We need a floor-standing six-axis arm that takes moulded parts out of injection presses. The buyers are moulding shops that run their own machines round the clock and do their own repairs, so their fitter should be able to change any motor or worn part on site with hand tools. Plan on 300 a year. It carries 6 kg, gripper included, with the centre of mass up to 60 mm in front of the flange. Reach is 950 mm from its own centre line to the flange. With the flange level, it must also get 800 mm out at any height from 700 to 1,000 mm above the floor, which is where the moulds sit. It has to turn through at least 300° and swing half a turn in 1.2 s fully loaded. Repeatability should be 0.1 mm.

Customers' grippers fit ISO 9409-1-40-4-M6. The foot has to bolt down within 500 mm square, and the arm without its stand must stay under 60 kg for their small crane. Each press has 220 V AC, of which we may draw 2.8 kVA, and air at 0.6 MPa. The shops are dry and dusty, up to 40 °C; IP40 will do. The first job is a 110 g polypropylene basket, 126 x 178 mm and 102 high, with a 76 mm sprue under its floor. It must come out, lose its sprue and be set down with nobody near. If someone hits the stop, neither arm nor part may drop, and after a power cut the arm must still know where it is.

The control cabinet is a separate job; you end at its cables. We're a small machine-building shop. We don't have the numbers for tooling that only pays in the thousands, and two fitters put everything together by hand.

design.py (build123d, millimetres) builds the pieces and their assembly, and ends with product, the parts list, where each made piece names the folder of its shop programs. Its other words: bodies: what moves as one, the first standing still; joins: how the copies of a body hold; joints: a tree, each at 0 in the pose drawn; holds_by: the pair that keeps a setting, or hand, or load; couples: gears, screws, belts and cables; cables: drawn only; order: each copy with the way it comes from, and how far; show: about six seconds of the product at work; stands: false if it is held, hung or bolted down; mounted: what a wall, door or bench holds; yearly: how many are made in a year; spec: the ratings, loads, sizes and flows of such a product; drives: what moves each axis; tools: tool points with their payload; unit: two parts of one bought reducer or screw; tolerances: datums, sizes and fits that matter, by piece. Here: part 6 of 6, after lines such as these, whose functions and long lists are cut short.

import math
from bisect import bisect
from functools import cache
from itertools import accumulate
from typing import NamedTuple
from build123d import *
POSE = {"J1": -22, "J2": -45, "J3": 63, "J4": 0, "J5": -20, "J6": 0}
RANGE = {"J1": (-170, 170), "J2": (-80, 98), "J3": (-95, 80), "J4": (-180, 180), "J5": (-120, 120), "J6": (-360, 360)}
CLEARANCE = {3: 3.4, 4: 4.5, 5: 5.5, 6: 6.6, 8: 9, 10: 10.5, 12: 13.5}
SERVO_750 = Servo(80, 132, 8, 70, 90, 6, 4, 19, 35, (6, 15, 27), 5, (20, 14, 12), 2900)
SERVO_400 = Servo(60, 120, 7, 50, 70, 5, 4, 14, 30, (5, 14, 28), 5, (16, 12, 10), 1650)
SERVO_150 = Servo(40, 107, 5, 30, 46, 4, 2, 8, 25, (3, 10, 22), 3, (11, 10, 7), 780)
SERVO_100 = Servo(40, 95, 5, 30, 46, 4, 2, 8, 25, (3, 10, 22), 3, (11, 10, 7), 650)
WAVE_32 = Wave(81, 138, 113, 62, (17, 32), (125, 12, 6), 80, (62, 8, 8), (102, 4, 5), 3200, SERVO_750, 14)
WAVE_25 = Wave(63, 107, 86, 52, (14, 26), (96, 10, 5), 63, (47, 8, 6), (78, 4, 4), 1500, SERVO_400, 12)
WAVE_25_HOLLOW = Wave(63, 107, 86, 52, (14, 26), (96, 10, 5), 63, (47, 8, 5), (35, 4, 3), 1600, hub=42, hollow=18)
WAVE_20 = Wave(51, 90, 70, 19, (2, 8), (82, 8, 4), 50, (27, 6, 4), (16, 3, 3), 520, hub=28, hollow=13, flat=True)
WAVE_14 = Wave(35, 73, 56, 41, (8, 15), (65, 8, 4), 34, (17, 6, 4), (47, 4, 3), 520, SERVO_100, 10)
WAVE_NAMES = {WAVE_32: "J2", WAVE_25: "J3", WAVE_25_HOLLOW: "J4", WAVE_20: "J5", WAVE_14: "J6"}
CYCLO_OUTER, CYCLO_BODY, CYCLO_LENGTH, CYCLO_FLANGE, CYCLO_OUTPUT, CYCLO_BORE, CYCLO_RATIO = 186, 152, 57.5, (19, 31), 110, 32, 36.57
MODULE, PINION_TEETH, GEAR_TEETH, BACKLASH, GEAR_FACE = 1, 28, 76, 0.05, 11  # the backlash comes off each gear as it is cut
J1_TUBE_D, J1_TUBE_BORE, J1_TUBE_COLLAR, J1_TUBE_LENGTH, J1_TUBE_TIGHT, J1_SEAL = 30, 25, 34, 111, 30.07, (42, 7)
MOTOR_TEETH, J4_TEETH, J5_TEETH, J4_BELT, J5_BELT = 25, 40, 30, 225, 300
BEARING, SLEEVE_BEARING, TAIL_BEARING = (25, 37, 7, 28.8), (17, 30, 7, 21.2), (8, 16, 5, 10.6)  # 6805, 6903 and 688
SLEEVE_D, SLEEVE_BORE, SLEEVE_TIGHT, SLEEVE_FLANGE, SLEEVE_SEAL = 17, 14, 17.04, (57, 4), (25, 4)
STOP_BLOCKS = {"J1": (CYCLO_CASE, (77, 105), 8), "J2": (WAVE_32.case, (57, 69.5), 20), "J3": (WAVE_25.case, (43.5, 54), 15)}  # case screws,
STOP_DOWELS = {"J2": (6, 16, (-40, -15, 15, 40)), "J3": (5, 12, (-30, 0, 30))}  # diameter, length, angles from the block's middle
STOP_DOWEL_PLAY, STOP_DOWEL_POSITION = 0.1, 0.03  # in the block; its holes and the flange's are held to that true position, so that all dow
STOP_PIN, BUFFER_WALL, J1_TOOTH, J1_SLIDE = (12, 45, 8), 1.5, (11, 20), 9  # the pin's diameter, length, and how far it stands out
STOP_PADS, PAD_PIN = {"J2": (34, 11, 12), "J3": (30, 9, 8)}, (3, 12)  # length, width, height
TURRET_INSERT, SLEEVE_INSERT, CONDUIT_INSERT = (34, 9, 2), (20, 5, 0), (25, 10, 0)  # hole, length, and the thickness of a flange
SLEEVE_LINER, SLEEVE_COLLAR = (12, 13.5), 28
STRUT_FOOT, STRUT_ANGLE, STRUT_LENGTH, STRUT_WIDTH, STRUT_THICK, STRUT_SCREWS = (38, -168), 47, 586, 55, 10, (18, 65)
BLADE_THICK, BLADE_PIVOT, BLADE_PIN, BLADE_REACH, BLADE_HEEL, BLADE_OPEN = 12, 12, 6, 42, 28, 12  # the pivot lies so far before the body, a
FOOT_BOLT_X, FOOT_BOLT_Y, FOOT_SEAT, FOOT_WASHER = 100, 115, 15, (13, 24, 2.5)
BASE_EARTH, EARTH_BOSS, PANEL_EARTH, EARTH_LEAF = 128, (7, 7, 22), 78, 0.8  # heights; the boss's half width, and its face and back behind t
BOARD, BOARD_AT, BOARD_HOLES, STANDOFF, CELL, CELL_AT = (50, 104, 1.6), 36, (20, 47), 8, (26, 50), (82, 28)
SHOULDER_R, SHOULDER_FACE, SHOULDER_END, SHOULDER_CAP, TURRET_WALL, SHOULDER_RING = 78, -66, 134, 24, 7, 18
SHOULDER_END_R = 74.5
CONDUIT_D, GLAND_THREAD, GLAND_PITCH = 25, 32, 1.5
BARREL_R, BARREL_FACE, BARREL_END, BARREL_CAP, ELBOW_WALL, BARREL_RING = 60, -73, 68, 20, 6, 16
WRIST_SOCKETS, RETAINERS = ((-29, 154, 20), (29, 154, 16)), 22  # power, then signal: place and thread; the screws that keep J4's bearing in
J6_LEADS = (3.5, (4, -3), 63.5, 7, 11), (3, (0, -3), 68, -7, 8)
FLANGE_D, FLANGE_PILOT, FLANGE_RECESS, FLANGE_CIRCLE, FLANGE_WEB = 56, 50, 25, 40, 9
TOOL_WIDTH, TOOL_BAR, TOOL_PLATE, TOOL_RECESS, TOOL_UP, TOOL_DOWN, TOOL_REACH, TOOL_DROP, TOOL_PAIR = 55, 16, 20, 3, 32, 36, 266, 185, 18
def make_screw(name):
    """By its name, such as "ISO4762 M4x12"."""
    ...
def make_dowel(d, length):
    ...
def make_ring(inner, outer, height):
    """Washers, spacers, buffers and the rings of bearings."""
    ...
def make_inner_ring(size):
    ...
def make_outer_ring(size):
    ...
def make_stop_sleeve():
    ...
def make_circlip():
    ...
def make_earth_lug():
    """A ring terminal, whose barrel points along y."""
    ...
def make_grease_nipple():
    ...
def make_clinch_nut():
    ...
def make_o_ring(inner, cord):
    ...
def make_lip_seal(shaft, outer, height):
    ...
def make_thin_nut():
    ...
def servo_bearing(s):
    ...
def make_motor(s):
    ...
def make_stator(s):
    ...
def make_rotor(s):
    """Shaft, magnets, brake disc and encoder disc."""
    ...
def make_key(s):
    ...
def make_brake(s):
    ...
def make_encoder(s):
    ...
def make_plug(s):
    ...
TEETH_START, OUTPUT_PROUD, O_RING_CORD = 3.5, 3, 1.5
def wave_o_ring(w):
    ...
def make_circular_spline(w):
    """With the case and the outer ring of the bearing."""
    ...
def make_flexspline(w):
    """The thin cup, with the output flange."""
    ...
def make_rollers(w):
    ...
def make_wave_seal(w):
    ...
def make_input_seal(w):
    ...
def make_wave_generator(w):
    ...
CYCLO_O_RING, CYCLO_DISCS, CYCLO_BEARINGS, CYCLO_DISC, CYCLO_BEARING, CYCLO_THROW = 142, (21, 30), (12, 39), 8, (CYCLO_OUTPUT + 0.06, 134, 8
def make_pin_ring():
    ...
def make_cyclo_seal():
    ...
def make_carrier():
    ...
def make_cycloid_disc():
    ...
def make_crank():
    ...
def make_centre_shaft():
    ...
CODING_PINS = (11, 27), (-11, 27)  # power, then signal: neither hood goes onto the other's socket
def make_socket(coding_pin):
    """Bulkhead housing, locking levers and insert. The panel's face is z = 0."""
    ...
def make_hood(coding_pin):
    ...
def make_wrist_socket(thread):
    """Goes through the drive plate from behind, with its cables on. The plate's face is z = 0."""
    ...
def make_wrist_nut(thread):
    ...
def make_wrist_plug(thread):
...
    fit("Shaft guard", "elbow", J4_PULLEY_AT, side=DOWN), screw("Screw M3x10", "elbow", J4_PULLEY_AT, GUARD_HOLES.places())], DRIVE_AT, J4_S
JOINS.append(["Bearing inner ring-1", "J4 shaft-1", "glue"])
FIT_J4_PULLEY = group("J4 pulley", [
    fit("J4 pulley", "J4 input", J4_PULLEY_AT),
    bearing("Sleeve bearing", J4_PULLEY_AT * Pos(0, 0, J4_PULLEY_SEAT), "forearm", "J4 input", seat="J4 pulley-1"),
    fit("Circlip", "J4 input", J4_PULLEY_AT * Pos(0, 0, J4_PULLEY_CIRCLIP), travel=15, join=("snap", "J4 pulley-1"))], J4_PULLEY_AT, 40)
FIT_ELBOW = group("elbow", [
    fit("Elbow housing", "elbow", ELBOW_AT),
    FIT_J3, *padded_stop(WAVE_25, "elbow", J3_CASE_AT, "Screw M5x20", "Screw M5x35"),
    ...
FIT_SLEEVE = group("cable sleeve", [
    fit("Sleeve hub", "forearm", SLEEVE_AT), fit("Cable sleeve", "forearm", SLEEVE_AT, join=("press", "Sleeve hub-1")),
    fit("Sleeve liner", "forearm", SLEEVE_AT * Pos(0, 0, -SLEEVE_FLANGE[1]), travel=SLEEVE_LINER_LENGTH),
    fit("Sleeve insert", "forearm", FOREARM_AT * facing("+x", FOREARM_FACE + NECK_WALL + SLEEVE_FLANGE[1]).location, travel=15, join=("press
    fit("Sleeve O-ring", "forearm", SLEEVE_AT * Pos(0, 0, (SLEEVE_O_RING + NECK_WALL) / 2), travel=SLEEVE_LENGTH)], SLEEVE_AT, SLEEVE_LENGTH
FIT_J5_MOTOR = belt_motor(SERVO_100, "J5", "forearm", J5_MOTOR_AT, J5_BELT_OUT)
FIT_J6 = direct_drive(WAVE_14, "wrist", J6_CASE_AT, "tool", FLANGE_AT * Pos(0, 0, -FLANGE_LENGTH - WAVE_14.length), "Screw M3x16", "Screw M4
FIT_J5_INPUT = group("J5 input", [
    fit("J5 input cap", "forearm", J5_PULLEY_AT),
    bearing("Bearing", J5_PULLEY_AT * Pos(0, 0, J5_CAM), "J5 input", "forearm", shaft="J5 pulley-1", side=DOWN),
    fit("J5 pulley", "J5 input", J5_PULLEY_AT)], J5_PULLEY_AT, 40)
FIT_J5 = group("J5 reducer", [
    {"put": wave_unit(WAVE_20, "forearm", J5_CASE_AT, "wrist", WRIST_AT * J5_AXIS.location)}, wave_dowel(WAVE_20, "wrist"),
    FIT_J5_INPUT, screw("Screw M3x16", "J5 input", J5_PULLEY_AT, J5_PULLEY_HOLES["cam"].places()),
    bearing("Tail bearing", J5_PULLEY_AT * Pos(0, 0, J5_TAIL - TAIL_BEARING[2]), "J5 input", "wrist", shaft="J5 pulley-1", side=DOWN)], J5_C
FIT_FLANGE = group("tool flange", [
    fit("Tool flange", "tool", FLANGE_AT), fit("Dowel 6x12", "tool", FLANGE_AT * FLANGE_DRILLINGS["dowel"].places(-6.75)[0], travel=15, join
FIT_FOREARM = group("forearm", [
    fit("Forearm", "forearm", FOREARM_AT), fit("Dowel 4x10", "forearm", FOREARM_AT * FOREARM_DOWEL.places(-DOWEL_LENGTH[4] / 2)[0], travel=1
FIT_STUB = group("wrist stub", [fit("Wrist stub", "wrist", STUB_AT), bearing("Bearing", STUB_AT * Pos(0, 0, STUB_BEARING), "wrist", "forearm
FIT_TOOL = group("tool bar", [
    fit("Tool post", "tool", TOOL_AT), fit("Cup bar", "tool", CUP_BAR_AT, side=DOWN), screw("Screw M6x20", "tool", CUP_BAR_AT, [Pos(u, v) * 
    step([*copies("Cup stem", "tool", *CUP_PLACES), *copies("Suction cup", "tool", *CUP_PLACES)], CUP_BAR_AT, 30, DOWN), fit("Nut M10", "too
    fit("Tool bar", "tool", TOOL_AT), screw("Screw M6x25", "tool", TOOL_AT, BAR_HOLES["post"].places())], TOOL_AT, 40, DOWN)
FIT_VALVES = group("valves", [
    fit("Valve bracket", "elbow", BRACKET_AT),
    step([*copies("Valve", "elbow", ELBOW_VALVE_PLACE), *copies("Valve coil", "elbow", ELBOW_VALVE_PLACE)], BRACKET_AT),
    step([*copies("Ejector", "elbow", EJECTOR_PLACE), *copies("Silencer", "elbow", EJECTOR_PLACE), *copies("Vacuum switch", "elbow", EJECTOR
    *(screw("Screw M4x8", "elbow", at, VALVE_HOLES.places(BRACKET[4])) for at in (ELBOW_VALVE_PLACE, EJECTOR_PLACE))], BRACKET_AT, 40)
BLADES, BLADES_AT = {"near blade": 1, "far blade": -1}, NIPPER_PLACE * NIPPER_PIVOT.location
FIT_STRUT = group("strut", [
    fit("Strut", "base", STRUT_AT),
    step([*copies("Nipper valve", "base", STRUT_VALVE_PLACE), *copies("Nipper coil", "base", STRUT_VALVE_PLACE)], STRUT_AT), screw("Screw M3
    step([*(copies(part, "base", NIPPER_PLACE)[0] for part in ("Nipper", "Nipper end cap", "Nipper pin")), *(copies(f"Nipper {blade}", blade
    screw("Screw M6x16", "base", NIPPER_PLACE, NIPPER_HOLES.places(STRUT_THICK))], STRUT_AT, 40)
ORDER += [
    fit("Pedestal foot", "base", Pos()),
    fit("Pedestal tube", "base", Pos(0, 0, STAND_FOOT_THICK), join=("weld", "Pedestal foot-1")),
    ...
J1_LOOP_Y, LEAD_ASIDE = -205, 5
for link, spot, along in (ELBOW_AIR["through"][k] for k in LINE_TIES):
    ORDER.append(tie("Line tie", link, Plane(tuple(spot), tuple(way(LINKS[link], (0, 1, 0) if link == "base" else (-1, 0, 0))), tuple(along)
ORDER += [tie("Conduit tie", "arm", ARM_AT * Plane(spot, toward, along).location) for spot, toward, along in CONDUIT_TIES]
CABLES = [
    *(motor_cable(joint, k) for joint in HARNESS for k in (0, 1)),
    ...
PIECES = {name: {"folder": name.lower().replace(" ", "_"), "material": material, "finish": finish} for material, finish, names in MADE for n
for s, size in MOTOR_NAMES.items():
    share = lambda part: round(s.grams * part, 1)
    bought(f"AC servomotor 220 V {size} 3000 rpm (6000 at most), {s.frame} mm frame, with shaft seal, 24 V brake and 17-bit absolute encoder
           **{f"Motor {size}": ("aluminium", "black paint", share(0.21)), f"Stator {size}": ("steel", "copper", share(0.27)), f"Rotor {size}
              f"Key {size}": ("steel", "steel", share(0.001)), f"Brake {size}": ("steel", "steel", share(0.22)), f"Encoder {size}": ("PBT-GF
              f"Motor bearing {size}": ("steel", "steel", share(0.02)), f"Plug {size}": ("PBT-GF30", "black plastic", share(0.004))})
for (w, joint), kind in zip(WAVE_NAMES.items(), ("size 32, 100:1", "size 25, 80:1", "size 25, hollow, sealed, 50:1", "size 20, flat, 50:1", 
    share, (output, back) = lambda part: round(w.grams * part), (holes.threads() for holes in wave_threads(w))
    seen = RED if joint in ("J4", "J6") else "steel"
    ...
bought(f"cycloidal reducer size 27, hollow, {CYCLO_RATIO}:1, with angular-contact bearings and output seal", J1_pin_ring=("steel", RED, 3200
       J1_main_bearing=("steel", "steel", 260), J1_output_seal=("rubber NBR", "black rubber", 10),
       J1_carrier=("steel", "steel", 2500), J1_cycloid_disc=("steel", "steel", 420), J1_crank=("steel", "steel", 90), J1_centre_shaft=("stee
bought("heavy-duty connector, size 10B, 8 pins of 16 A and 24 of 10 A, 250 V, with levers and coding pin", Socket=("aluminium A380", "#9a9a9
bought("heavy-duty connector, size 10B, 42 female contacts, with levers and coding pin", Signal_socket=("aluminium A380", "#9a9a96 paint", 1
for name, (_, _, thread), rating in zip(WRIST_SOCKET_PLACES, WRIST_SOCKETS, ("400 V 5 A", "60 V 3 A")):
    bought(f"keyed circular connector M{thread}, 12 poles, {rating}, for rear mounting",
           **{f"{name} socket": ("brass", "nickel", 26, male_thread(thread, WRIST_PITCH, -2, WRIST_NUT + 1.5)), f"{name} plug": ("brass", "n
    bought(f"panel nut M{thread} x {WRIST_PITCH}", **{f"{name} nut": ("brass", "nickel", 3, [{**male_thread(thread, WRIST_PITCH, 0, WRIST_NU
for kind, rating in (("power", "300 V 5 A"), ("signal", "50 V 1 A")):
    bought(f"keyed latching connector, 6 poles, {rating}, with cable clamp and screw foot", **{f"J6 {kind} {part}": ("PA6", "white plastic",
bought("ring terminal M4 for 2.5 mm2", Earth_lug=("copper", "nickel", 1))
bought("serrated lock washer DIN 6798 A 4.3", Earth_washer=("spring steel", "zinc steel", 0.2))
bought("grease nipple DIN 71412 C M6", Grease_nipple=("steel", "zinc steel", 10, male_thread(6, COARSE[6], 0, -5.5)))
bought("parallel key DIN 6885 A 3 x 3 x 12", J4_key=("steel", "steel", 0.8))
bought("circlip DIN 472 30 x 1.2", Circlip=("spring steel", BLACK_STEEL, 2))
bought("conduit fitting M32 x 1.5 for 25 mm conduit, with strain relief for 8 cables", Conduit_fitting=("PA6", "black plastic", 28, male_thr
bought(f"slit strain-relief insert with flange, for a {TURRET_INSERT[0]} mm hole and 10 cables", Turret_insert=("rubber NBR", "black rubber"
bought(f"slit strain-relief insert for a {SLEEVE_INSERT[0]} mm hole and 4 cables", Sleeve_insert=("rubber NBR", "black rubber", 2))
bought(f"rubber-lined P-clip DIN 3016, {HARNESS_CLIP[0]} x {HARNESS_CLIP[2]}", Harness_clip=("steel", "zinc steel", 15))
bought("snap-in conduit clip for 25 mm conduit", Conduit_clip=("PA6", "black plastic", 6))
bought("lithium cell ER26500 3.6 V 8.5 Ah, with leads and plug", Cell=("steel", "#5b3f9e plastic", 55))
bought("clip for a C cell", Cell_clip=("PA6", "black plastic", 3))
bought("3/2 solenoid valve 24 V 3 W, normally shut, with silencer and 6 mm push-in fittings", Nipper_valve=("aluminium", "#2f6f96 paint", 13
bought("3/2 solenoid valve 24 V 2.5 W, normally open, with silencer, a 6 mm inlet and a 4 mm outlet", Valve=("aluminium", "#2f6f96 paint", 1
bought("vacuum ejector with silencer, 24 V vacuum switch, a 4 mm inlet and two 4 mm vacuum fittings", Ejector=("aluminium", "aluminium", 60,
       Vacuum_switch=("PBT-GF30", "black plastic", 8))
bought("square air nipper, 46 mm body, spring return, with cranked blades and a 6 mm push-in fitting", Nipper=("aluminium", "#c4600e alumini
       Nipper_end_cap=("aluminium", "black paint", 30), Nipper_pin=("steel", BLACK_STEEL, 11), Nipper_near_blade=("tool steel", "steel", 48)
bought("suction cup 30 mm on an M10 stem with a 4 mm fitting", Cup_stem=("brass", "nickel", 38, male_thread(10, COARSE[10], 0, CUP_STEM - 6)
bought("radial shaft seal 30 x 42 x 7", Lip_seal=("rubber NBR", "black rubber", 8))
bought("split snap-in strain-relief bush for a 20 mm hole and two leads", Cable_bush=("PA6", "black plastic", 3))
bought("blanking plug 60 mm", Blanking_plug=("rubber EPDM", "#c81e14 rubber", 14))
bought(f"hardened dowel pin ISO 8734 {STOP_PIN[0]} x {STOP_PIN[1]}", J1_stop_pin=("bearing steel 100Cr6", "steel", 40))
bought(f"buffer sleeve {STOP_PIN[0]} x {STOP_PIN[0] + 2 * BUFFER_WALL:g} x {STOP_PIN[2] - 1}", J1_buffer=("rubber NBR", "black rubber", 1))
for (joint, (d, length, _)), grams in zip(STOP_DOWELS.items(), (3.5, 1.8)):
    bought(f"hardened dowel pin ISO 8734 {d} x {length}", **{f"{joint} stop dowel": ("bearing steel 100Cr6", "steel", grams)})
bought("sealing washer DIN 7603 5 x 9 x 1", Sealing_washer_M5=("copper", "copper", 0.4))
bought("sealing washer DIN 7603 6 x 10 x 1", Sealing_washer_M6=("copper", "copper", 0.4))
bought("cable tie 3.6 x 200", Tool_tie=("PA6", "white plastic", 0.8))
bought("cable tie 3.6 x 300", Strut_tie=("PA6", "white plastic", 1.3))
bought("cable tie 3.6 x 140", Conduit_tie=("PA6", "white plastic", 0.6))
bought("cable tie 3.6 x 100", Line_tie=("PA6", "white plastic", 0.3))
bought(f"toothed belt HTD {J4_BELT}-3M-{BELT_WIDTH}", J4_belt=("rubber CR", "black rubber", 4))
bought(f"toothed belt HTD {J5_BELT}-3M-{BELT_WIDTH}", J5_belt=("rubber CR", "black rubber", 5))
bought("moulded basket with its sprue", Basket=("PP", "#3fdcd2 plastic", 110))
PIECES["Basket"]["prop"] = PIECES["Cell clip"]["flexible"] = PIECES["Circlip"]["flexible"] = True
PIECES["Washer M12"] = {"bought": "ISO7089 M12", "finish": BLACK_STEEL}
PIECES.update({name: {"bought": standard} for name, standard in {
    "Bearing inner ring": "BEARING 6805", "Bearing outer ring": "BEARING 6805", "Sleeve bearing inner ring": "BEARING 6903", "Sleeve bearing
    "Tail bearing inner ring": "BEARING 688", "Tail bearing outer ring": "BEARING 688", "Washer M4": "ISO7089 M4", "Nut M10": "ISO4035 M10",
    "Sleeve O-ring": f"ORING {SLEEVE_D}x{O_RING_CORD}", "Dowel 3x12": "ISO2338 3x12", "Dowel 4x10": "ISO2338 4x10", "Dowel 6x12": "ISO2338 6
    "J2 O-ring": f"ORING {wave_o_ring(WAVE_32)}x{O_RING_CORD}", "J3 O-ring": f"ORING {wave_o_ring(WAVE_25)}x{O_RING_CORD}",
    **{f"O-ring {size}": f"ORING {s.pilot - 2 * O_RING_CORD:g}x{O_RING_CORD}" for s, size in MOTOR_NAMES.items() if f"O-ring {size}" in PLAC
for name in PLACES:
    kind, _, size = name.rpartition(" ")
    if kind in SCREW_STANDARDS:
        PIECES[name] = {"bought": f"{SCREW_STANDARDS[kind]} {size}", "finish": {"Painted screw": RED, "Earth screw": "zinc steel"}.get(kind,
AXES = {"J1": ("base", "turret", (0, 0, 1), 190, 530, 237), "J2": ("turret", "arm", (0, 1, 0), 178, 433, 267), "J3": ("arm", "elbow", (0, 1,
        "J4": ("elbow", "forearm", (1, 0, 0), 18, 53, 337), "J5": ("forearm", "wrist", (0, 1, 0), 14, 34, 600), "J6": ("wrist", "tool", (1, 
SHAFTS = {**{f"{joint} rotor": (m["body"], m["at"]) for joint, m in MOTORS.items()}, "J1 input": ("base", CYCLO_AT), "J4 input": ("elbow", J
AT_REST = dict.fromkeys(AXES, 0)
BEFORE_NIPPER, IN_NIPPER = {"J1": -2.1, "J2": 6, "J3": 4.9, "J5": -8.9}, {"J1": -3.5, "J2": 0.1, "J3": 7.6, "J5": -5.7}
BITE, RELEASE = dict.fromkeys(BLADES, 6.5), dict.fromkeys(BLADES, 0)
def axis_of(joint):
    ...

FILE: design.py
def dowel_positions(w):
    """The stop block seats on its underside, and its dowel holes are placed from the two outer ones."""
    holes = stop_block_drillings(w)["dowels"]
    spots = [list(holes.on.from_local_coords((u, v, -holes.depth / 2))) for u, v in holes.spots]
    return {"datums": [[0, STOP_BLOCKS[WAVE_NAMES[w]][1][1] - 1, 0], spots[0], spots[-1]], "features": [{"at": at, "size": "H7", "position": STOP_DOWEL_POSITION} for at in spots]}


def through_wave(joint, shaft, ratio):
    return {"follows": f"{joint} {shaft}", "drive": joint, "ratio": ratio, "between": [f"{joint} wave generator-1", f"{joint} flexspline-1"], "unit": True}


if __name__ == "__main__":
    assembly = Compound(children=[
        PLACES["Pedestal foot"][0] * make_stand_foot(),  # Pedestal foot-1
        PLACES["Pedestal tube"][0] * make_stand_tube(),  # Pedestal tube-1
        PLACES["Pedestal top"][0] * make_stand_top(),  # Pedestal top-1
        PLACES["Strut pad"][0] * make_strut_pad(),  # Strut pad-1
        PLACES["Pedestal door"][0] * make_stand_door(),  # Pedestal door-1
        PLACES["Base"][0] * make_base(),  # Base-1
        PLACES["Turret"][0] * make_turret(),  # Turret-1
        PLACES["Shoulder cap"][0] * make_cap(SHOULDER_END_R, SHOULDER_CAP),  # Shoulder cap-1
        PLACES["Upper arm"][0] * make_upper_arm(),  # Upper arm-1
        PLACES["Arm cover"][0] * make_arm_cover(),  # Arm cover-1
        PLACES["Elbow housing"][0] * make_elbow(),  # Elbow housing-1
        PLACES["Elbow cap"][0] * make_cap(BARREL_R, BARREL_CAP),  # Elbow cap-1
        PLACES["Elbow cover"][0] * make_elbow_cover(),  # Elbow cover-1
        PLACES["Forearm"][0] * make_forearm(),  # Forearm-1
        *[at * make_side_cover() for at in PLACES["Side cover"]],  # Side cover
        PLACES["Wrist housing"][0] * make_wrist(),  # Wrist housing-1
        PLACES["Drive plate"][0] * make_drive_plate(),  # Drive plate-1
        PLACES["Connector panel"][0] * make_panel(),  # Connector panel-1
        PLACES["Gear case"][0] * make_gear_case(),  # Gear case-1
        PLACES["J2 motor flange"][0] * make_adapter(WAVE_32),  # J2 motor flange-1
        PLACES["J3 motor flange"][0] * make_adapter(WAVE_25),  # J3 motor flange-1
        PLACES["J6 motor flange"][0] * make_adapter(WAVE_14),  # J6 motor flange-1
        PLACES["J4 shaft"][0] * make_j4_shaft(),  # J4 shaft-1
        *[at * make_motor_pulley() for at in PLACES["Motor pulley"]],  # Motor pulley
        PLACES["J4 pulley"][0] * make_j4_pulley(),  # J4 pulley-1
        PLACES["J5 pulley"][0] * make_j5_pulley(),  # J5 pulley-1
        PLACES["J5 pulley flange"][0] * make_ring(CLEARANCE[3], 2 * J5_RIM_R, J5_FLANGE),  # J5 pulley flange-1
        PLACES["J5 input cap"][0] * make_j5_cap(),  # J5 input cap-1
        PLACES["Bearing cap"][0] * make_bearing_cap(),  # Bearing cap-1
        PLACES["Tool plate"][0] * make_tool_plate(),  # Tool plate-1
        PLACES["Tool bar"][0] * make_tool_bar(),  # Tool bar-1
        PLACES["Tool post"][0] * make_tool_post(),  # Tool post-1
        PLACES["Cup bar"][0] * make_cup_bar(),  # Cup bar-1
        PLACES["Strut"][0] * make_strut(),  # Strut-1
        PLACES["Valve bracket"][0] * make_valve_bracket(),  # Valve bracket-1
        PLACES["Pinion"][0] * make_pinion(),  # Pinion-1
        PLACES["J1 gear"][0] * make_gear(),  # J1 gear-1
        PLACES["Cable tube"][0] * make_j1_tube(),  # Cable tube-1
        PLACES["Wrist stub"][0] * make_stub(),  # Wrist stub-1
        PLACES["Tool flange"][0] * make_tool_flange(),  # Tool flange-1
        PLACES["J2 stop block"][0] * make_stop_block(WAVE_32),  # J2 stop block-1
        PLACES["J3 stop block"][0] * make_stop_block(WAVE_25),  # J3 stop block-1
        PLACES["J1 stop block"][0] * make_j1_stop_block(),  # J1 stop block-1
        *[at * make_stop_pad(WAVE_32) for at in PLACES["J2 buffer"]],  # J2 buffer

        *[at * make_stop_pad(WAVE_25) for at in PLACES["J3 buffer"]],  # J3 buffer
        PLACES["J2 clamp ring"][0] * make_clamp_ring(WAVE_32),  # J2 clamp ring-1
        PLACES["J3 clamp ring"][0] * make_clamp_ring(WAVE_25),  # J3 clamp ring-1
        *[at * make_side_gasket() for at in PLACES["Side gasket"]],  # Side gasket
        *[at * make_motor_plate() for at in PLACES["Motor plate"]],  # Motor plate
        PLACES["Tray"][0] * make_tray(),  # Tray-1
        PLACES["Cable sleeve"][0] * make_sleeve(),  # Cable sleeve-1
        PLACES["Sleeve hub"][0] * make_sleeve_hub(),  # Sleeve hub-1
        PLACES["Sleeve liner"][0] * make_ring(*SLEEVE_LINER, SLEEVE_LINER_LENGTH),  # Sleeve liner-1
        PLACES["Tube liner"][0] * make_tube_liner(),  # Tube liner-1
        PLACES["Harness hanger"][0] * make_hanger(),  # Harness hanger-1
        PLACES["Shaft guard"][0] * make_shaft_guard(),  # Shaft guard-1
        PLACES["Cable bridge"][0] * make_cable_bridge(),  # Cable bridge-1
        PLACES["Encoder board"][0] * make_board(),  # Encoder board-1
        *[at * make_motor(SERVO_750) for at in PLACES["Motor 750 W"]],  # Motor 750 W
        *[at * make_stator(SERVO_750) for at in PLACES["Stator 750 W"]],  # Stator 750 W
        *[at * make_rotor(SERVO_750) for at in PLACES["Rotor 750 W"]],  # Rotor 750 W
        *[at * make_key(SERVO_750) for at in PLACES["Key 750 W"]],  # Key 750 W
        *[at * make_brake(SERVO_750) for at in PLACES["Brake 750 W"]],  # Brake 750 W
        *[at * make_encoder(SERVO_750) for at in PLACES["Encoder 750 W"]],  # Encoder 750 W
        *[at * make_ring(*servo_bearing(SERVO_750)) for at in PLACES["Motor bearing 750 W"]],  # Motor bearing 750 W
        *[at * make_plug(SERVO_750) for at in PLACES["Plug 750 W"]],  # Plug 750 W
        PLACES["Motor 400 W"][0] * make_motor(SERVO_400),  # Motor 400 W-1
        PLACES["Stator 400 W"][0] * make_stator(SERVO_400),  # Stator 400 W-1
        PLACES["Rotor 400 W"][0] * make_rotor(SERVO_400),  # Rotor 400 W-1
        PLACES["Key 400 W"][0] * make_key(SERVO_400),  # Key 400 W-1
        PLACES["Brake 400 W"][0] * make_brake(SERVO_400),  # Brake 400 W-1
        PLACES["Encoder 400 W"][0] * make_encoder(SERVO_400),  # Encoder 400 W-1
        *[at * make_ring(*servo_bearing(SERVO_400)) for at in PLACES["Motor bearing 400 W"]],  # Motor bearing 400 W
        *[at * make_plug(SERVO_400) for at in PLACES["Plug 400 W"]],  # Plug 400 W
        PLACES["Motor 150 W"][0] * make_motor(SERVO_150),  # Motor 150 W-1
        PLACES["Stator 150 W"][0] * make_stator(SERVO_150),  # Stator 150 W-1
        PLACES["Rotor 150 W"][0] * make_rotor(SERVO_150),  # Rotor 150 W-1
        PLACES["Key 150 W"][0] * make_key(SERVO_150),  # Key 150 W-1
        PLACES["Brake 150 W"][0] * make_brake(SERVO_150),  # Brake 150 W-1
        PLACES["Encoder 150 W"][0] * make_encoder(SERVO_150),  # Encoder 150 W-1
        *[at * make_ring(*servo_bearing(SERVO_150)) for at in PLACES["Motor bearing 150 W"]],  # Motor bearing 150 W
        *[at * make_plug(SERVO_150) for at in PLACES["Plug 150 W"]],  # Plug 150 W
        *[at * make_motor(SERVO_100) for at in PLACES["Motor 100 W"]],  # Motor 100 W
        *[at * make_stator(SERVO_100) for at in PLACES["Stator 100 W"]],  # Stator 100 W
        *[at * make_rotor(SERVO_100) for at in PLACES["Rotor 100 W"]],  # Rotor 100 W
        *[at * make_key(SERVO_100) for at in PLACES["Key 100 W"]],  # Key 100 W
        *[at * make_brake(SERVO_100) for at in PLACES["Brake 100 W"]],  # Brake 100 W
        *[at * make_encoder(SERVO_100) for at in PLACES["Encoder 100 W"]],  # Encoder 100 W
        *[at * make_ring(*servo_bearing(SERVO_100)) for at in PLACES["Motor bearing 100 W"]],  # Motor bearing 100 W
        *[at * make_plug(SERVO_100) for at in PLACES["Plug 100 W"]],  # Plug 100 W
        PLACES["J2 circular spline"][0] * make_circular_spline(WAVE_32),  # J2 circular spline-1
        PLACES["J2 flexspline"][0] * make_flexspline(WAVE_32),  # J2 flexspline-1
        PLACES["J2 crossed rollers"][0] * make_rollers(WAVE_32),  # J2 crossed rollers-1
        PLACES["J2 output seal"][0] * make_wave_seal(WAVE_32),  # J2 output seal-1
        PLACES["J2 wave generator"][0] * make_wave_generator(WAVE_32),  # J2 wave generator-1
        PLACES["J3 circular spline"][0] * make_circular_spline(WAVE_25),  # J3 circular spline-1
        PLACES["J3 flexspline"][0] * make_flexspline(WAVE_25),  # J3 flexspline-1
        PLACES["J3 crossed rollers"][0] * make_rollers(WAVE_25),  # J3 crossed rollers-1
        PLACES["J3 output seal"][0] * make_wave_seal(WAVE_25),  # J3 output seal-1
        PLACES["J3 wave generator"][0] * make_wave_generator(WAVE_25),  # J3 wave generator-1
        PLACES["J4 circular spline"][0] * make_circular_spline(WAVE_25_HOLLOW),  # J4 circular spline-1
        PLACES["J4 flexspline"][0] * make_flexspline(WAVE_25_HOLLOW),  # J4 flexspline-1
        PLACES["J4 crossed rollers"][0] * make_rollers(WAVE_25_HOLLOW),  # J4 crossed rollers-1
        PLACES["J4 output seal"][0] * make_wave_seal(WAVE_25_HOLLOW),  # J4 output seal-1
        PLACES["J4 input seal"][0] * make_input_seal(WAVE_25_HOLLOW),  # J4 input seal-1
        PLACES["J4 sleeve seal"][0] * make_lip_seal(SLEEVE_D - 0.6, *SLEEVE_SEAL),  # J4 sleeve seal-1
        PLACES["J4 wave generator"][0] * make_wave_generator(WAVE_25_HOLLOW),  # J4 wave generator-1
        PLACES["J5 circular spline"][0] * make_circular_spline(WAVE_20),  # J5 circular spline-1
        PLACES["J5 flexspline"][0] * make_flexspline(WAVE_20),  # J5 flexspline-1
        PLACES["J5 crossed rollers"][0] * make_rollers(WAVE_20),  # J5 crossed rollers-1
        PLACES["J5 output seal"][0] * make_wave_seal(WAVE_20),  # J5 output seal-1
        PLACES["J5 wave generator"][0] * make_wave_generator(WAVE_20),  # J5 wave generator-1
        PLACES["J6 circular spline"][0] * make_circular_spline(WAVE_14),  # J6 circular spline-1
        PLACES["J6 flexspline"][0] * make_flexspline(WAVE_14),  # J6 flexspline-1
        PLACES["J6 crossed rollers"][0] * make_rollers(WAVE_14),  # J6 crossed rollers-1
        PLACES["J6 output seal"][0] * make_wave_seal(WAVE_14),  # J6 output seal-1
        PLACES["J6 wave generator"][0] * make_wave_generator(WAVE_14),  # J6 wave generator-1
        PLACES["J1 pin ring"][0] * make_pin_ring(),  # J1 pin ring-1
        PLACES["J1 output seal"][0] * make_cyclo_seal(),  # J1 output seal-1
        *[at * make_ring(*CYCLO_BEARING) for at in PLACES["J1 main bearing"]],  # J1 main bearing
        PLACES["J1 carrier"][0] * make_carrier(),  # J1 carrier-1
        *[at * make_cycloid_disc() for at in PLACES["J1 cycloid disc"]],  # J1 cycloid disc
        *[at * make_crank() for at in PLACES["J1 crank"]],  # J1 crank
        PLACES["J1 centre shaft"][0] * make_centre_shaft(),  # J1 centre shaft-1
        PLACES["Socket"][0] * make_socket(CODING_PINS[0]),  # Socket-1
        PLACES["Signal socket"][0] * make_socket(CODING_PINS[1]),  # Signal socket-1
        PLACES["Hood"][0] * make_hood(CODING_PINS[0]),  # Hood-1
        PLACES["Signal hood"][0] * make_hood(CODING_PINS[1]),  # Signal hood-1
        PLACES["Wrist socket"][0] * make_wrist_socket(WRIST_SOCKETS[0][2]),  # Wrist socket-1
        PLACES["Wrist nut"][0] * make_wrist_nut(WRIST_SOCKETS[0][2]),  # Wrist nut-1
        PLACES["Wrist plug"][0] * make_wrist_plug(WRIST_SOCKETS[0][2]),  # Wrist plug-1
        PLACES["Wrist signal socket"][0] * make_wrist_socket(WRIST_SOCKETS[1][2]),  # Wrist signal socket-1
        PLACES["Wrist signal nut"][0] * make_wrist_nut(WRIST_SOCKETS[1][2]),  # Wrist signal nut-1
        PLACES["Wrist signal plug"][0] * make_wrist_plug(WRIST_SOCKETS[1][2]),  # Wrist signal plug-1
        PLACES["J6 power socket"][0] * make_j6_socket(J6_LEADS[0]),  # J6 power socket-1
        PLACES["J6 power plug"][0] * make_j6_plug(J6_LEADS[0]),  # J6 power plug-1
        PLACES["J6 signal socket"][0] * make_j6_socket(J6_LEADS[1]),  # J6 signal socket-1
        PLACES["J6 signal plug"][0] * make_j6_plug(J6_LEADS[1]),  # J6 signal plug-1
        *[at * make_earth_lug() for at in PLACES["Earth lug"]],  # Earth lug
        *[at * make_ring(4.3, 8, EARTH_LEAF) for at in PLACES["Earth washer"]],  # Earth washer
        PLACES["Grease nipple"][0] * make_grease_nipple(),  # Grease nipple-1
        PLACES["J4 key"][0] * make_j4_key(),  # J4 key-1
        *[at * make_gland() for at in PLACES["Conduit fitting"]],  # Conduit fitting
        *[at * make_cable_insert(CONDUIT_INSERT, CONDUIT_LANES) for at in PLACES["Conduit insert"]],  # Conduit insert
        *[at * make_cable_insert(SLEEVE_INSERT, SLEEVE_LANES) for at in PLACES["Sleeve insert"]],  # Sleeve insert
        PLACES["Turret insert"][0] * make_cable_insert(TURRET_INSERT, TUBE_LANES),  # Turret insert-1
        PLACES["Harness clip"][0] * make_harness_clip(),  # Harness clip-1
        PLACES["Circlip"][0] * make_circlip(),  # Circlip-1
        *[at * make_conduit_clip() for at in PLACES["Conduit clip"]],  # Conduit clip
        *[at * make_cell() for at in PLACES["Cell"]],  # Cell
        *[at * make_cell_clip() for at in PLACES["Cell clip"]],  # Cell clip
        PLACES["Nipper valve"][0] * make_nipper_valve(),  # Nipper valve-1
        PLACES["Nipper coil"][0] * make_nipper_coil(),  # Nipper coil-1
        PLACES["Valve"][0] * make_valve(),  # Valve-1
        PLACES["Valve coil"][0] * make_coil(),  # Valve coil-1
        PLACES["Ejector"][0] * make_ejector(),  # Ejector-1
        PLACES["Silencer"][0] * make_silencer(),  # Silencer-1
        PLACES["Vacuum switch"][0] * make_vacuum_switch(),  # Vacuum switch-1
        PLACES["Nipper"][0] * make_nipper(),  # Nipper-1
        PLACES["Nipper end cap"][0] * make_nipper_end(),  # Nipper end cap-1
        PLACES["Nipper pin"][0] * make_nipper_pin(),  # Nipper pin-1
        PLACES["Nipper near blade"][0] * make_blade(1),  # Nipper near blade-1
        PLACES["Nipper far blade"][0] * make_blade(-1),  # Nipper far blade-1
        *[at * make_cup_stem() for at in PLACES["Cup stem"]],  # Cup stem
        *[at * make_cup() for at in PLACES["Suction cup"]],  # Suction cup
        PLACES["Lip seal"][0] * make_lip_seal(J1_TUBE_D, *J1_SEAL),  # Lip seal-1
        PLACES["Cable bush"][0] * make_cable_bush(),  # Cable bush-1
        PLACES["Blanking plug"][0] * make_plug_grommet(),  # Blanking plug-1
        PLACES["J1 stop pin"][0] * make_dowel(*STOP_PIN[:2]),  # J1 stop pin-1
        PLACES["J1 buffer"][0] * make_stop_sleeve(),  # J1 buffer-1
        *[at * make_dowel(*STOP_DOWELS["J2"][:2]) for at in PLACES["J2 stop dowel"]],  # J2 stop dowel
        *[at * make_dowel(*STOP_DOWELS["J3"][:2]) for at in PLACES["J3 stop dowel"]],  # J3 stop dowel
        *[at * make_ring(5.2, 9, 1) for at in PLACES["Sealing washer M5"]],  # Sealing washer M5
        *[at * make_ring(6.2, 10, 1) for at in PLACES["Sealing washer M6"]],  # Sealing washer M6
        *[at * make_cable_tie(TOOL_WIDTH, TOOL_BAR, 4) for at in PLACES["Tool tie"]],  # Tool tie
        PLACES["Strut tie"][0] * make_cable_tie(STRUT_WIDTH, STRUT_THICK, 6, tail=True, behind=True),  # Strut tie-1
        *[at * make_line_tie(5.8, 3.4, LEAD_ASIDE) for at in PLACES["Line tie"]],  # Line tie
        *[at * make_line_tie(CONDUIT_D - 0.2, 12, 14.5) for at in PLACES["Conduit tie"]],  # Conduit tie
        PLACES["J4 belt"][0] * make_belt(J4_TEETH, J4_CENTRES),  # J4 belt-1
        PLACES["J5 belt"][0] * make_belt(J5_TEETH, J5_CENTRES),  # J5 belt-1
        PLACES["Basket"][0] * make_basket(),  # Basket-1
        *[at * make_inner_ring(BEARING) for at in PLACES["Bearing inner ring"]],  # Bearing inner ring
        *[at * make_outer_ring(BEARING) for at in PLACES["Bearing outer ring"]],  # Bearing outer ring
        PLACES["Sleeve bearing inner ring"][0] * make_inner_ring(SLEEVE_BEARING),  # Sleeve bearing inner ring-1
        PLACES["Sleeve bearing outer ring"][0] * make_outer_ring(SLEEVE_BEARING),  # Sleeve bearing outer ring-1
        PLACES["Tail bearing inner ring"][0] * make_inner_ring(TAIL_BEARING),  # Tail bearing inner ring-1
        PLACES["Tail bearing outer ring"][0] * make_outer_ring(TAIL_BEARING),  # Tail bearing outer ring-1
        *[at * make_ring(4.3, 9, 0.8) for at in PLACES["Washer M4"]],  # Washer M4
        *[at * make_ring(*FOOT_WASHER) for at in PLACES["Washer M12"]],  # Washer M12
        *[at * make_thin_nut() for at in PLACES["Nut M10"]],  # Nut M10
        *[at * make_ring(3, STANDOFF_D, STANDOFF) for at in PLACES["Standoff"]],  # Standoff
        *[at * make_clinch_nut() for at in PLACES["Clinch nut"]],  # Clinch nut
        *[at * make_dowel(*PAD_PIN) for at in PLACES["Dowel 3x12"]],  # Dowel 3x12
        *[at * make_dowel(4, 10) for at in PLACES["Dowel 4x10"]],  # Dowel 4x10
        *[at * make_dowel(6, 12) for at in PLACES["Dowel 6x12"]],  # Dowel 6x12
        *[at * make_dowel(8, 24) for at in PLACES["Dowel 8x24"]],  # Dowel 8x24
        PLACES["J1 O-ring"][0] * make_o_ring(CYCLO_O_RING, 2),  # J1 O-ring-1
        PLACES["J2 O-ring"][0] * make_o_ring(wave_o_ring(WAVE_32), O_RING_CORD),  # J2 O-ring-1
        PLACES["J3 O-ring"][0] * make_o_ring(wave_o_ring(WAVE_25), O_RING_CORD),  # J3 O-ring-1
        PLACES["Sleeve O-ring"][0] * make_o_ring(SLEEVE_D, O_RING_CORD),  # Sleeve O-ring-1
        *[at * make_o_ring(SERVO_750.pilot - 2 * O_RING_CORD, O_RING_CORD) for at in PLACES["O-ring 750 W"]],  # O-ring 750 W
        PLACES["O-ring 400 W"][0] * make_o_ring(SERVO_400.pilot - 2 * O_RING_CORD, O_RING_CORD),  # O-ring 400 W-1
        PLACES["O-ring 100 W"][0] * make_o_ring(SERVO_100.pilot - 2 * O_RING_CORD, O_RING_CORD),  # O-ring 100 W-1
        *[at * make_screw("ISO4762 M3x8") for at in PLACES["Screw M3x8"]],  # Screw M3x8
        *[at * make_screw("ISO4762 M3x10") for at in PLACES["Screw M3x10"]],  # Screw M3x10
        *[at * make_screw("ISO4762 M3x16") for at in PLACES["Screw M3x16"]],  # Screw M3x16
        *[at * make_screw("ISO4762 M3x30") for at in PLACES["Screw M3x30"]],  # Screw M3x30
        PLACES["Earth screw M4x6"][0] * make_screw("ISO4762 M4x6"),  # Earth screw M4x6-1
        PLACES["Earth screw M4x10"][0] * make_screw("ISO4762 M4x10"),  # Earth screw M4x10-1
        *[at * make_screw("ISO4762 M4x8") for at in PLACES["Screw M4x8"]],  # Screw M4x8
        *[at * make_screw("ISO4762 M4x10") for at in PLACES["Screw M4x10"]],  # Screw M4x10
        *[at * make_screw("ISO4762 M4x12") for at in PLACES["Screw M4x12"]],  # Screw M4x12
        *[at * make_screw("ISO4762 M4x18") for at in PLACES["Screw M4x18"]],  # Screw M4x18
        *[at * make_screw("ISO4762 M4x16") for at in PLACES["Screw M4x16"]],  # Screw M4x16
        *[at * make_screw("ISO4762 M4x20") for at in PLACES["Screw M4x20"]],  # Screw M4x20
        *[at * make_screw("ISO4762 M4x30") for at in PLACES["Screw M4x30"]],  # Screw M4x30
        *[at * make_screw("ISO4762 M4x50") for at in PLACES["Screw M4x50"]],  # Screw M4x50
        *[at * make_screw("ISO4762 M5x12") for at in PLACES["Screw M5x12"]],  # Screw M5x12
        *[at * make_screw("ISO4762 M5x14") for at in PLACES["Screw M5x14"]],  # Screw M5x14
        *[at * make_screw("ISO4762 M5x20") for at in PLACES["Screw M5x20"]],  # Screw M5x20
        *[at * make_screw("ISO4762 M5x25") for at in PLACES["Screw M5x25"]],  # Screw M5x25
        *[at * make_screw("ISO4762 M5x30") for at in PLACES["Screw M5x30"]],  # Screw M5x30
        *[at * make_screw("ISO4762 M5x35") for at in PLACES["Screw M5x35"]],  # Screw M5x35
        *[at * make_screw("ISO4762 M6x16") for at in PLACES["Screw M6x16"]],  # Screw M6x16
        *[at * make_screw("ISO4762 M6x20") for at in PLACES["Screw M6x20"]],  # Screw M6x20
        *[at * make_screw("ISO4762 M6x25") for at in PLACES["Screw M6x25"]],  # Screw M6x25
        *[at * make_screw("ISO4762 M6x45") for at in PLACES["Screw M6x45"]],  # Screw M6x45
        *[at * make_screw("ISO4762 M8x20") for at in PLACES["Screw M8x20"]],  # Screw M8x20
        *[at * make_screw("ISO4762 M8x25") for at in PLACES["Screw M8x25"]],  # Screw M8x25
        *[at * make_screw("ISO4762 M8x60") for at in PLACES["Screw M8x60"]],  # Screw M8x60
        *[at * make_screw("ISO4762 M12x35") for at in PLACES["Screw M12x35"]],  # Screw M12x35
        *[at * make_screw("ISO4762 M4x14") for at in PLACES["Painted screw M4x14"]],  # Painted screw M4x14
        *[at * make_screw("ISO4762 M5x10") for at in PLACES["Painted screw M5x10"]],  # Painted screw M5x10
        *[at * make_screw("ISO4762 M5x20") for at in PLACES["Painted screw M5x20"]],  # Painted screw M5x20
        *[at * make_screw("ISO4762 M8x25") for at in PLACES["Painted screw M8x25"]],  # Painted screw M8x25
        *[at * make_screw("ISO7380 M3x5") for at in PLACES["Button screw M3x5"]],  # Button screw M3x5
        *[at * make_screw("ISO7380 M3x10") for at in PLACES["Button screw M3x10"]],  # Button screw M3x10
        *[at * make_screw("ISO7380 M6x10") for at in PLACES["Button screw M6x10"]],  # Button screw M6x10
        *[at * make_screw("ISO7380 M8x35") for at in PLACES["Button screw M8x35"]],  # Button screw M8x35
        *[at * make_screw("ISO10642 M3x10") for at in PLACES["Countersunk screw M3x10"]],  # Countersunk screw M3x10
        *[at * make_screw("ISO10642 M4x16") for at in PLACES["Countersunk screw M4x16"]],  # Countersunk screw M4x16
        PLACES["Countersunk screw M5x12"][0] * make_screw("ISO10642 M5x12"),  # Countersunk screw M5x12-1
        PLACES["Set screw M3x4"][0] * make_screw("ISO4026 M3x4"),  # Set screw M3x4-1
        *[at * make_screw("ISO4026 M3x5") for at in PLACES["Set screw M3x5"]],  # Set screw M3x5
    ])

product = {
    "name": "Six-axis take-out robot, 950 mm, 6 kg",
    "yearly": 300,

    "pieces": PIECES,
    "bodies": BODIES,
    "joins": JOINS,
    "joints": [*({"name": joint, "type": "hinge", "on": link, "moves": moves, "at": point(LINKS[moves]), "axis": axis_of(joint), "range": [end - POSE[joint] for end in RANGE[joint]]}
                 for joint, (link, moves, *_) in AXES.items()),
               *({"name": shaft, "type": "hinge", "on": link, "moves": shaft, "at": point(at), "axis": axis_of(shaft[:2])} for shaft, (link, at) in SHAFTS.items()),
               *({"name": blade, "type": "hinge", "on": "base", "moves": blade, "at": point(BLADES_AT), "axis": way(BLADES_AT, (0, 0, -side)), "range": [0, BLADE_OPEN], "holds_by": "load"} for blade, side in BLADES.items())],
    "couples": [{"follows": "J1 input", "drive": "J1", "ratio": CYCLO_RATIO, "between": ["J1 centre shaft-1", "J1 carrier-1"], "unit": True},
                {"follows": "J1 rotor", "drive": "J1 input", "ratio": -GEAR_TEETH / PINION_TEETH, "between": ["Pinion-1", "J1 gear-1"]},
                through_wave("J2", "rotor", -100), through_wave("J3", "rotor", 80), through_wave("J4", "input", -50), through_wave("J5", "input", -50), through_wave("J6", "rotor", -50),
                {"follows": "J4 rotor", "drive": "J4 input", "between": ["Motor pulley-1", "J4 pulley-1"], "belt": "J4 belt-1"},
                {"follows": "J5 rotor", "drive": "J5 input", "between": ["Motor pulley-2", "J5 pulley-1"], "belt": "J5 belt-1"}],
    "drives": [{"joint": joint, "by": [MOTORS[joint]["Stator"], MOTORS[joint]["Rotor"]], "rated": rated, "peak": peak, "speed": speed, "brake": True} for joint, (*_, rated, peak, speed) in AXES.items()],
    "tools": [{"on": "Tool flange-1", "at": point(TOOL_AT), "payload_kg": 6}],
    "tolerances": {f"{WAVE_NAMES[w]} stop block": dowel_positions(w) for w in (WAVE_32, WAVE_25)},
    "cables": CABLES,
    "order": ORDER,
    "show": [{"move": BEFORE_NIPPER, "seconds": 0.5}, {"move": IN_NIPPER, "seconds": 0.3}, {"move": BITE, "seconds": 0.15}, {"move": RELEASE, "seconds": 0.15},
             {"move": BEFORE_NIPPER, "seconds": 0.3}, {"move": {"J2": 6, "J3": -6, "J5": 2}, "seconds": 0.4},
             {"move": {"J1": -35, "J2": 8, "J3": -16, "J5": 10}, "seconds": 0.5}, {"move": {"J1": -70, "J2": 62, "J3": -22, "J5": -38}, "seconds": 0.8},
             {"move": {"J1": 20, "J2": 30, "J3": -48, "J5": 20}, "seconds": 0.9}, {"move": {"J1": 112, "J2": 75, "J3": -93, "J4": 60, "J6": 30}, "seconds": 1.1},
             {"move": {"J1": 40, "J2": 10, "J3": -20, "J4": 0, "J5": 12, "J6": 0}, "seconds": 0.9}, {"move": AT_REST, "seconds": 0.5}],
    "stands": False,
    "mounted": ["Pedestal foot-1"],
    # The body is IP40 and the wrist is built for IP54; the lower one stands for both
    "spec": {"grams": 53000 + 38000, "volts": 220, "watts": 2800, "ip": 40, "mates": [["Tool flange-1", f"PCD {FLANGE_CIRCLE}"]]},
}
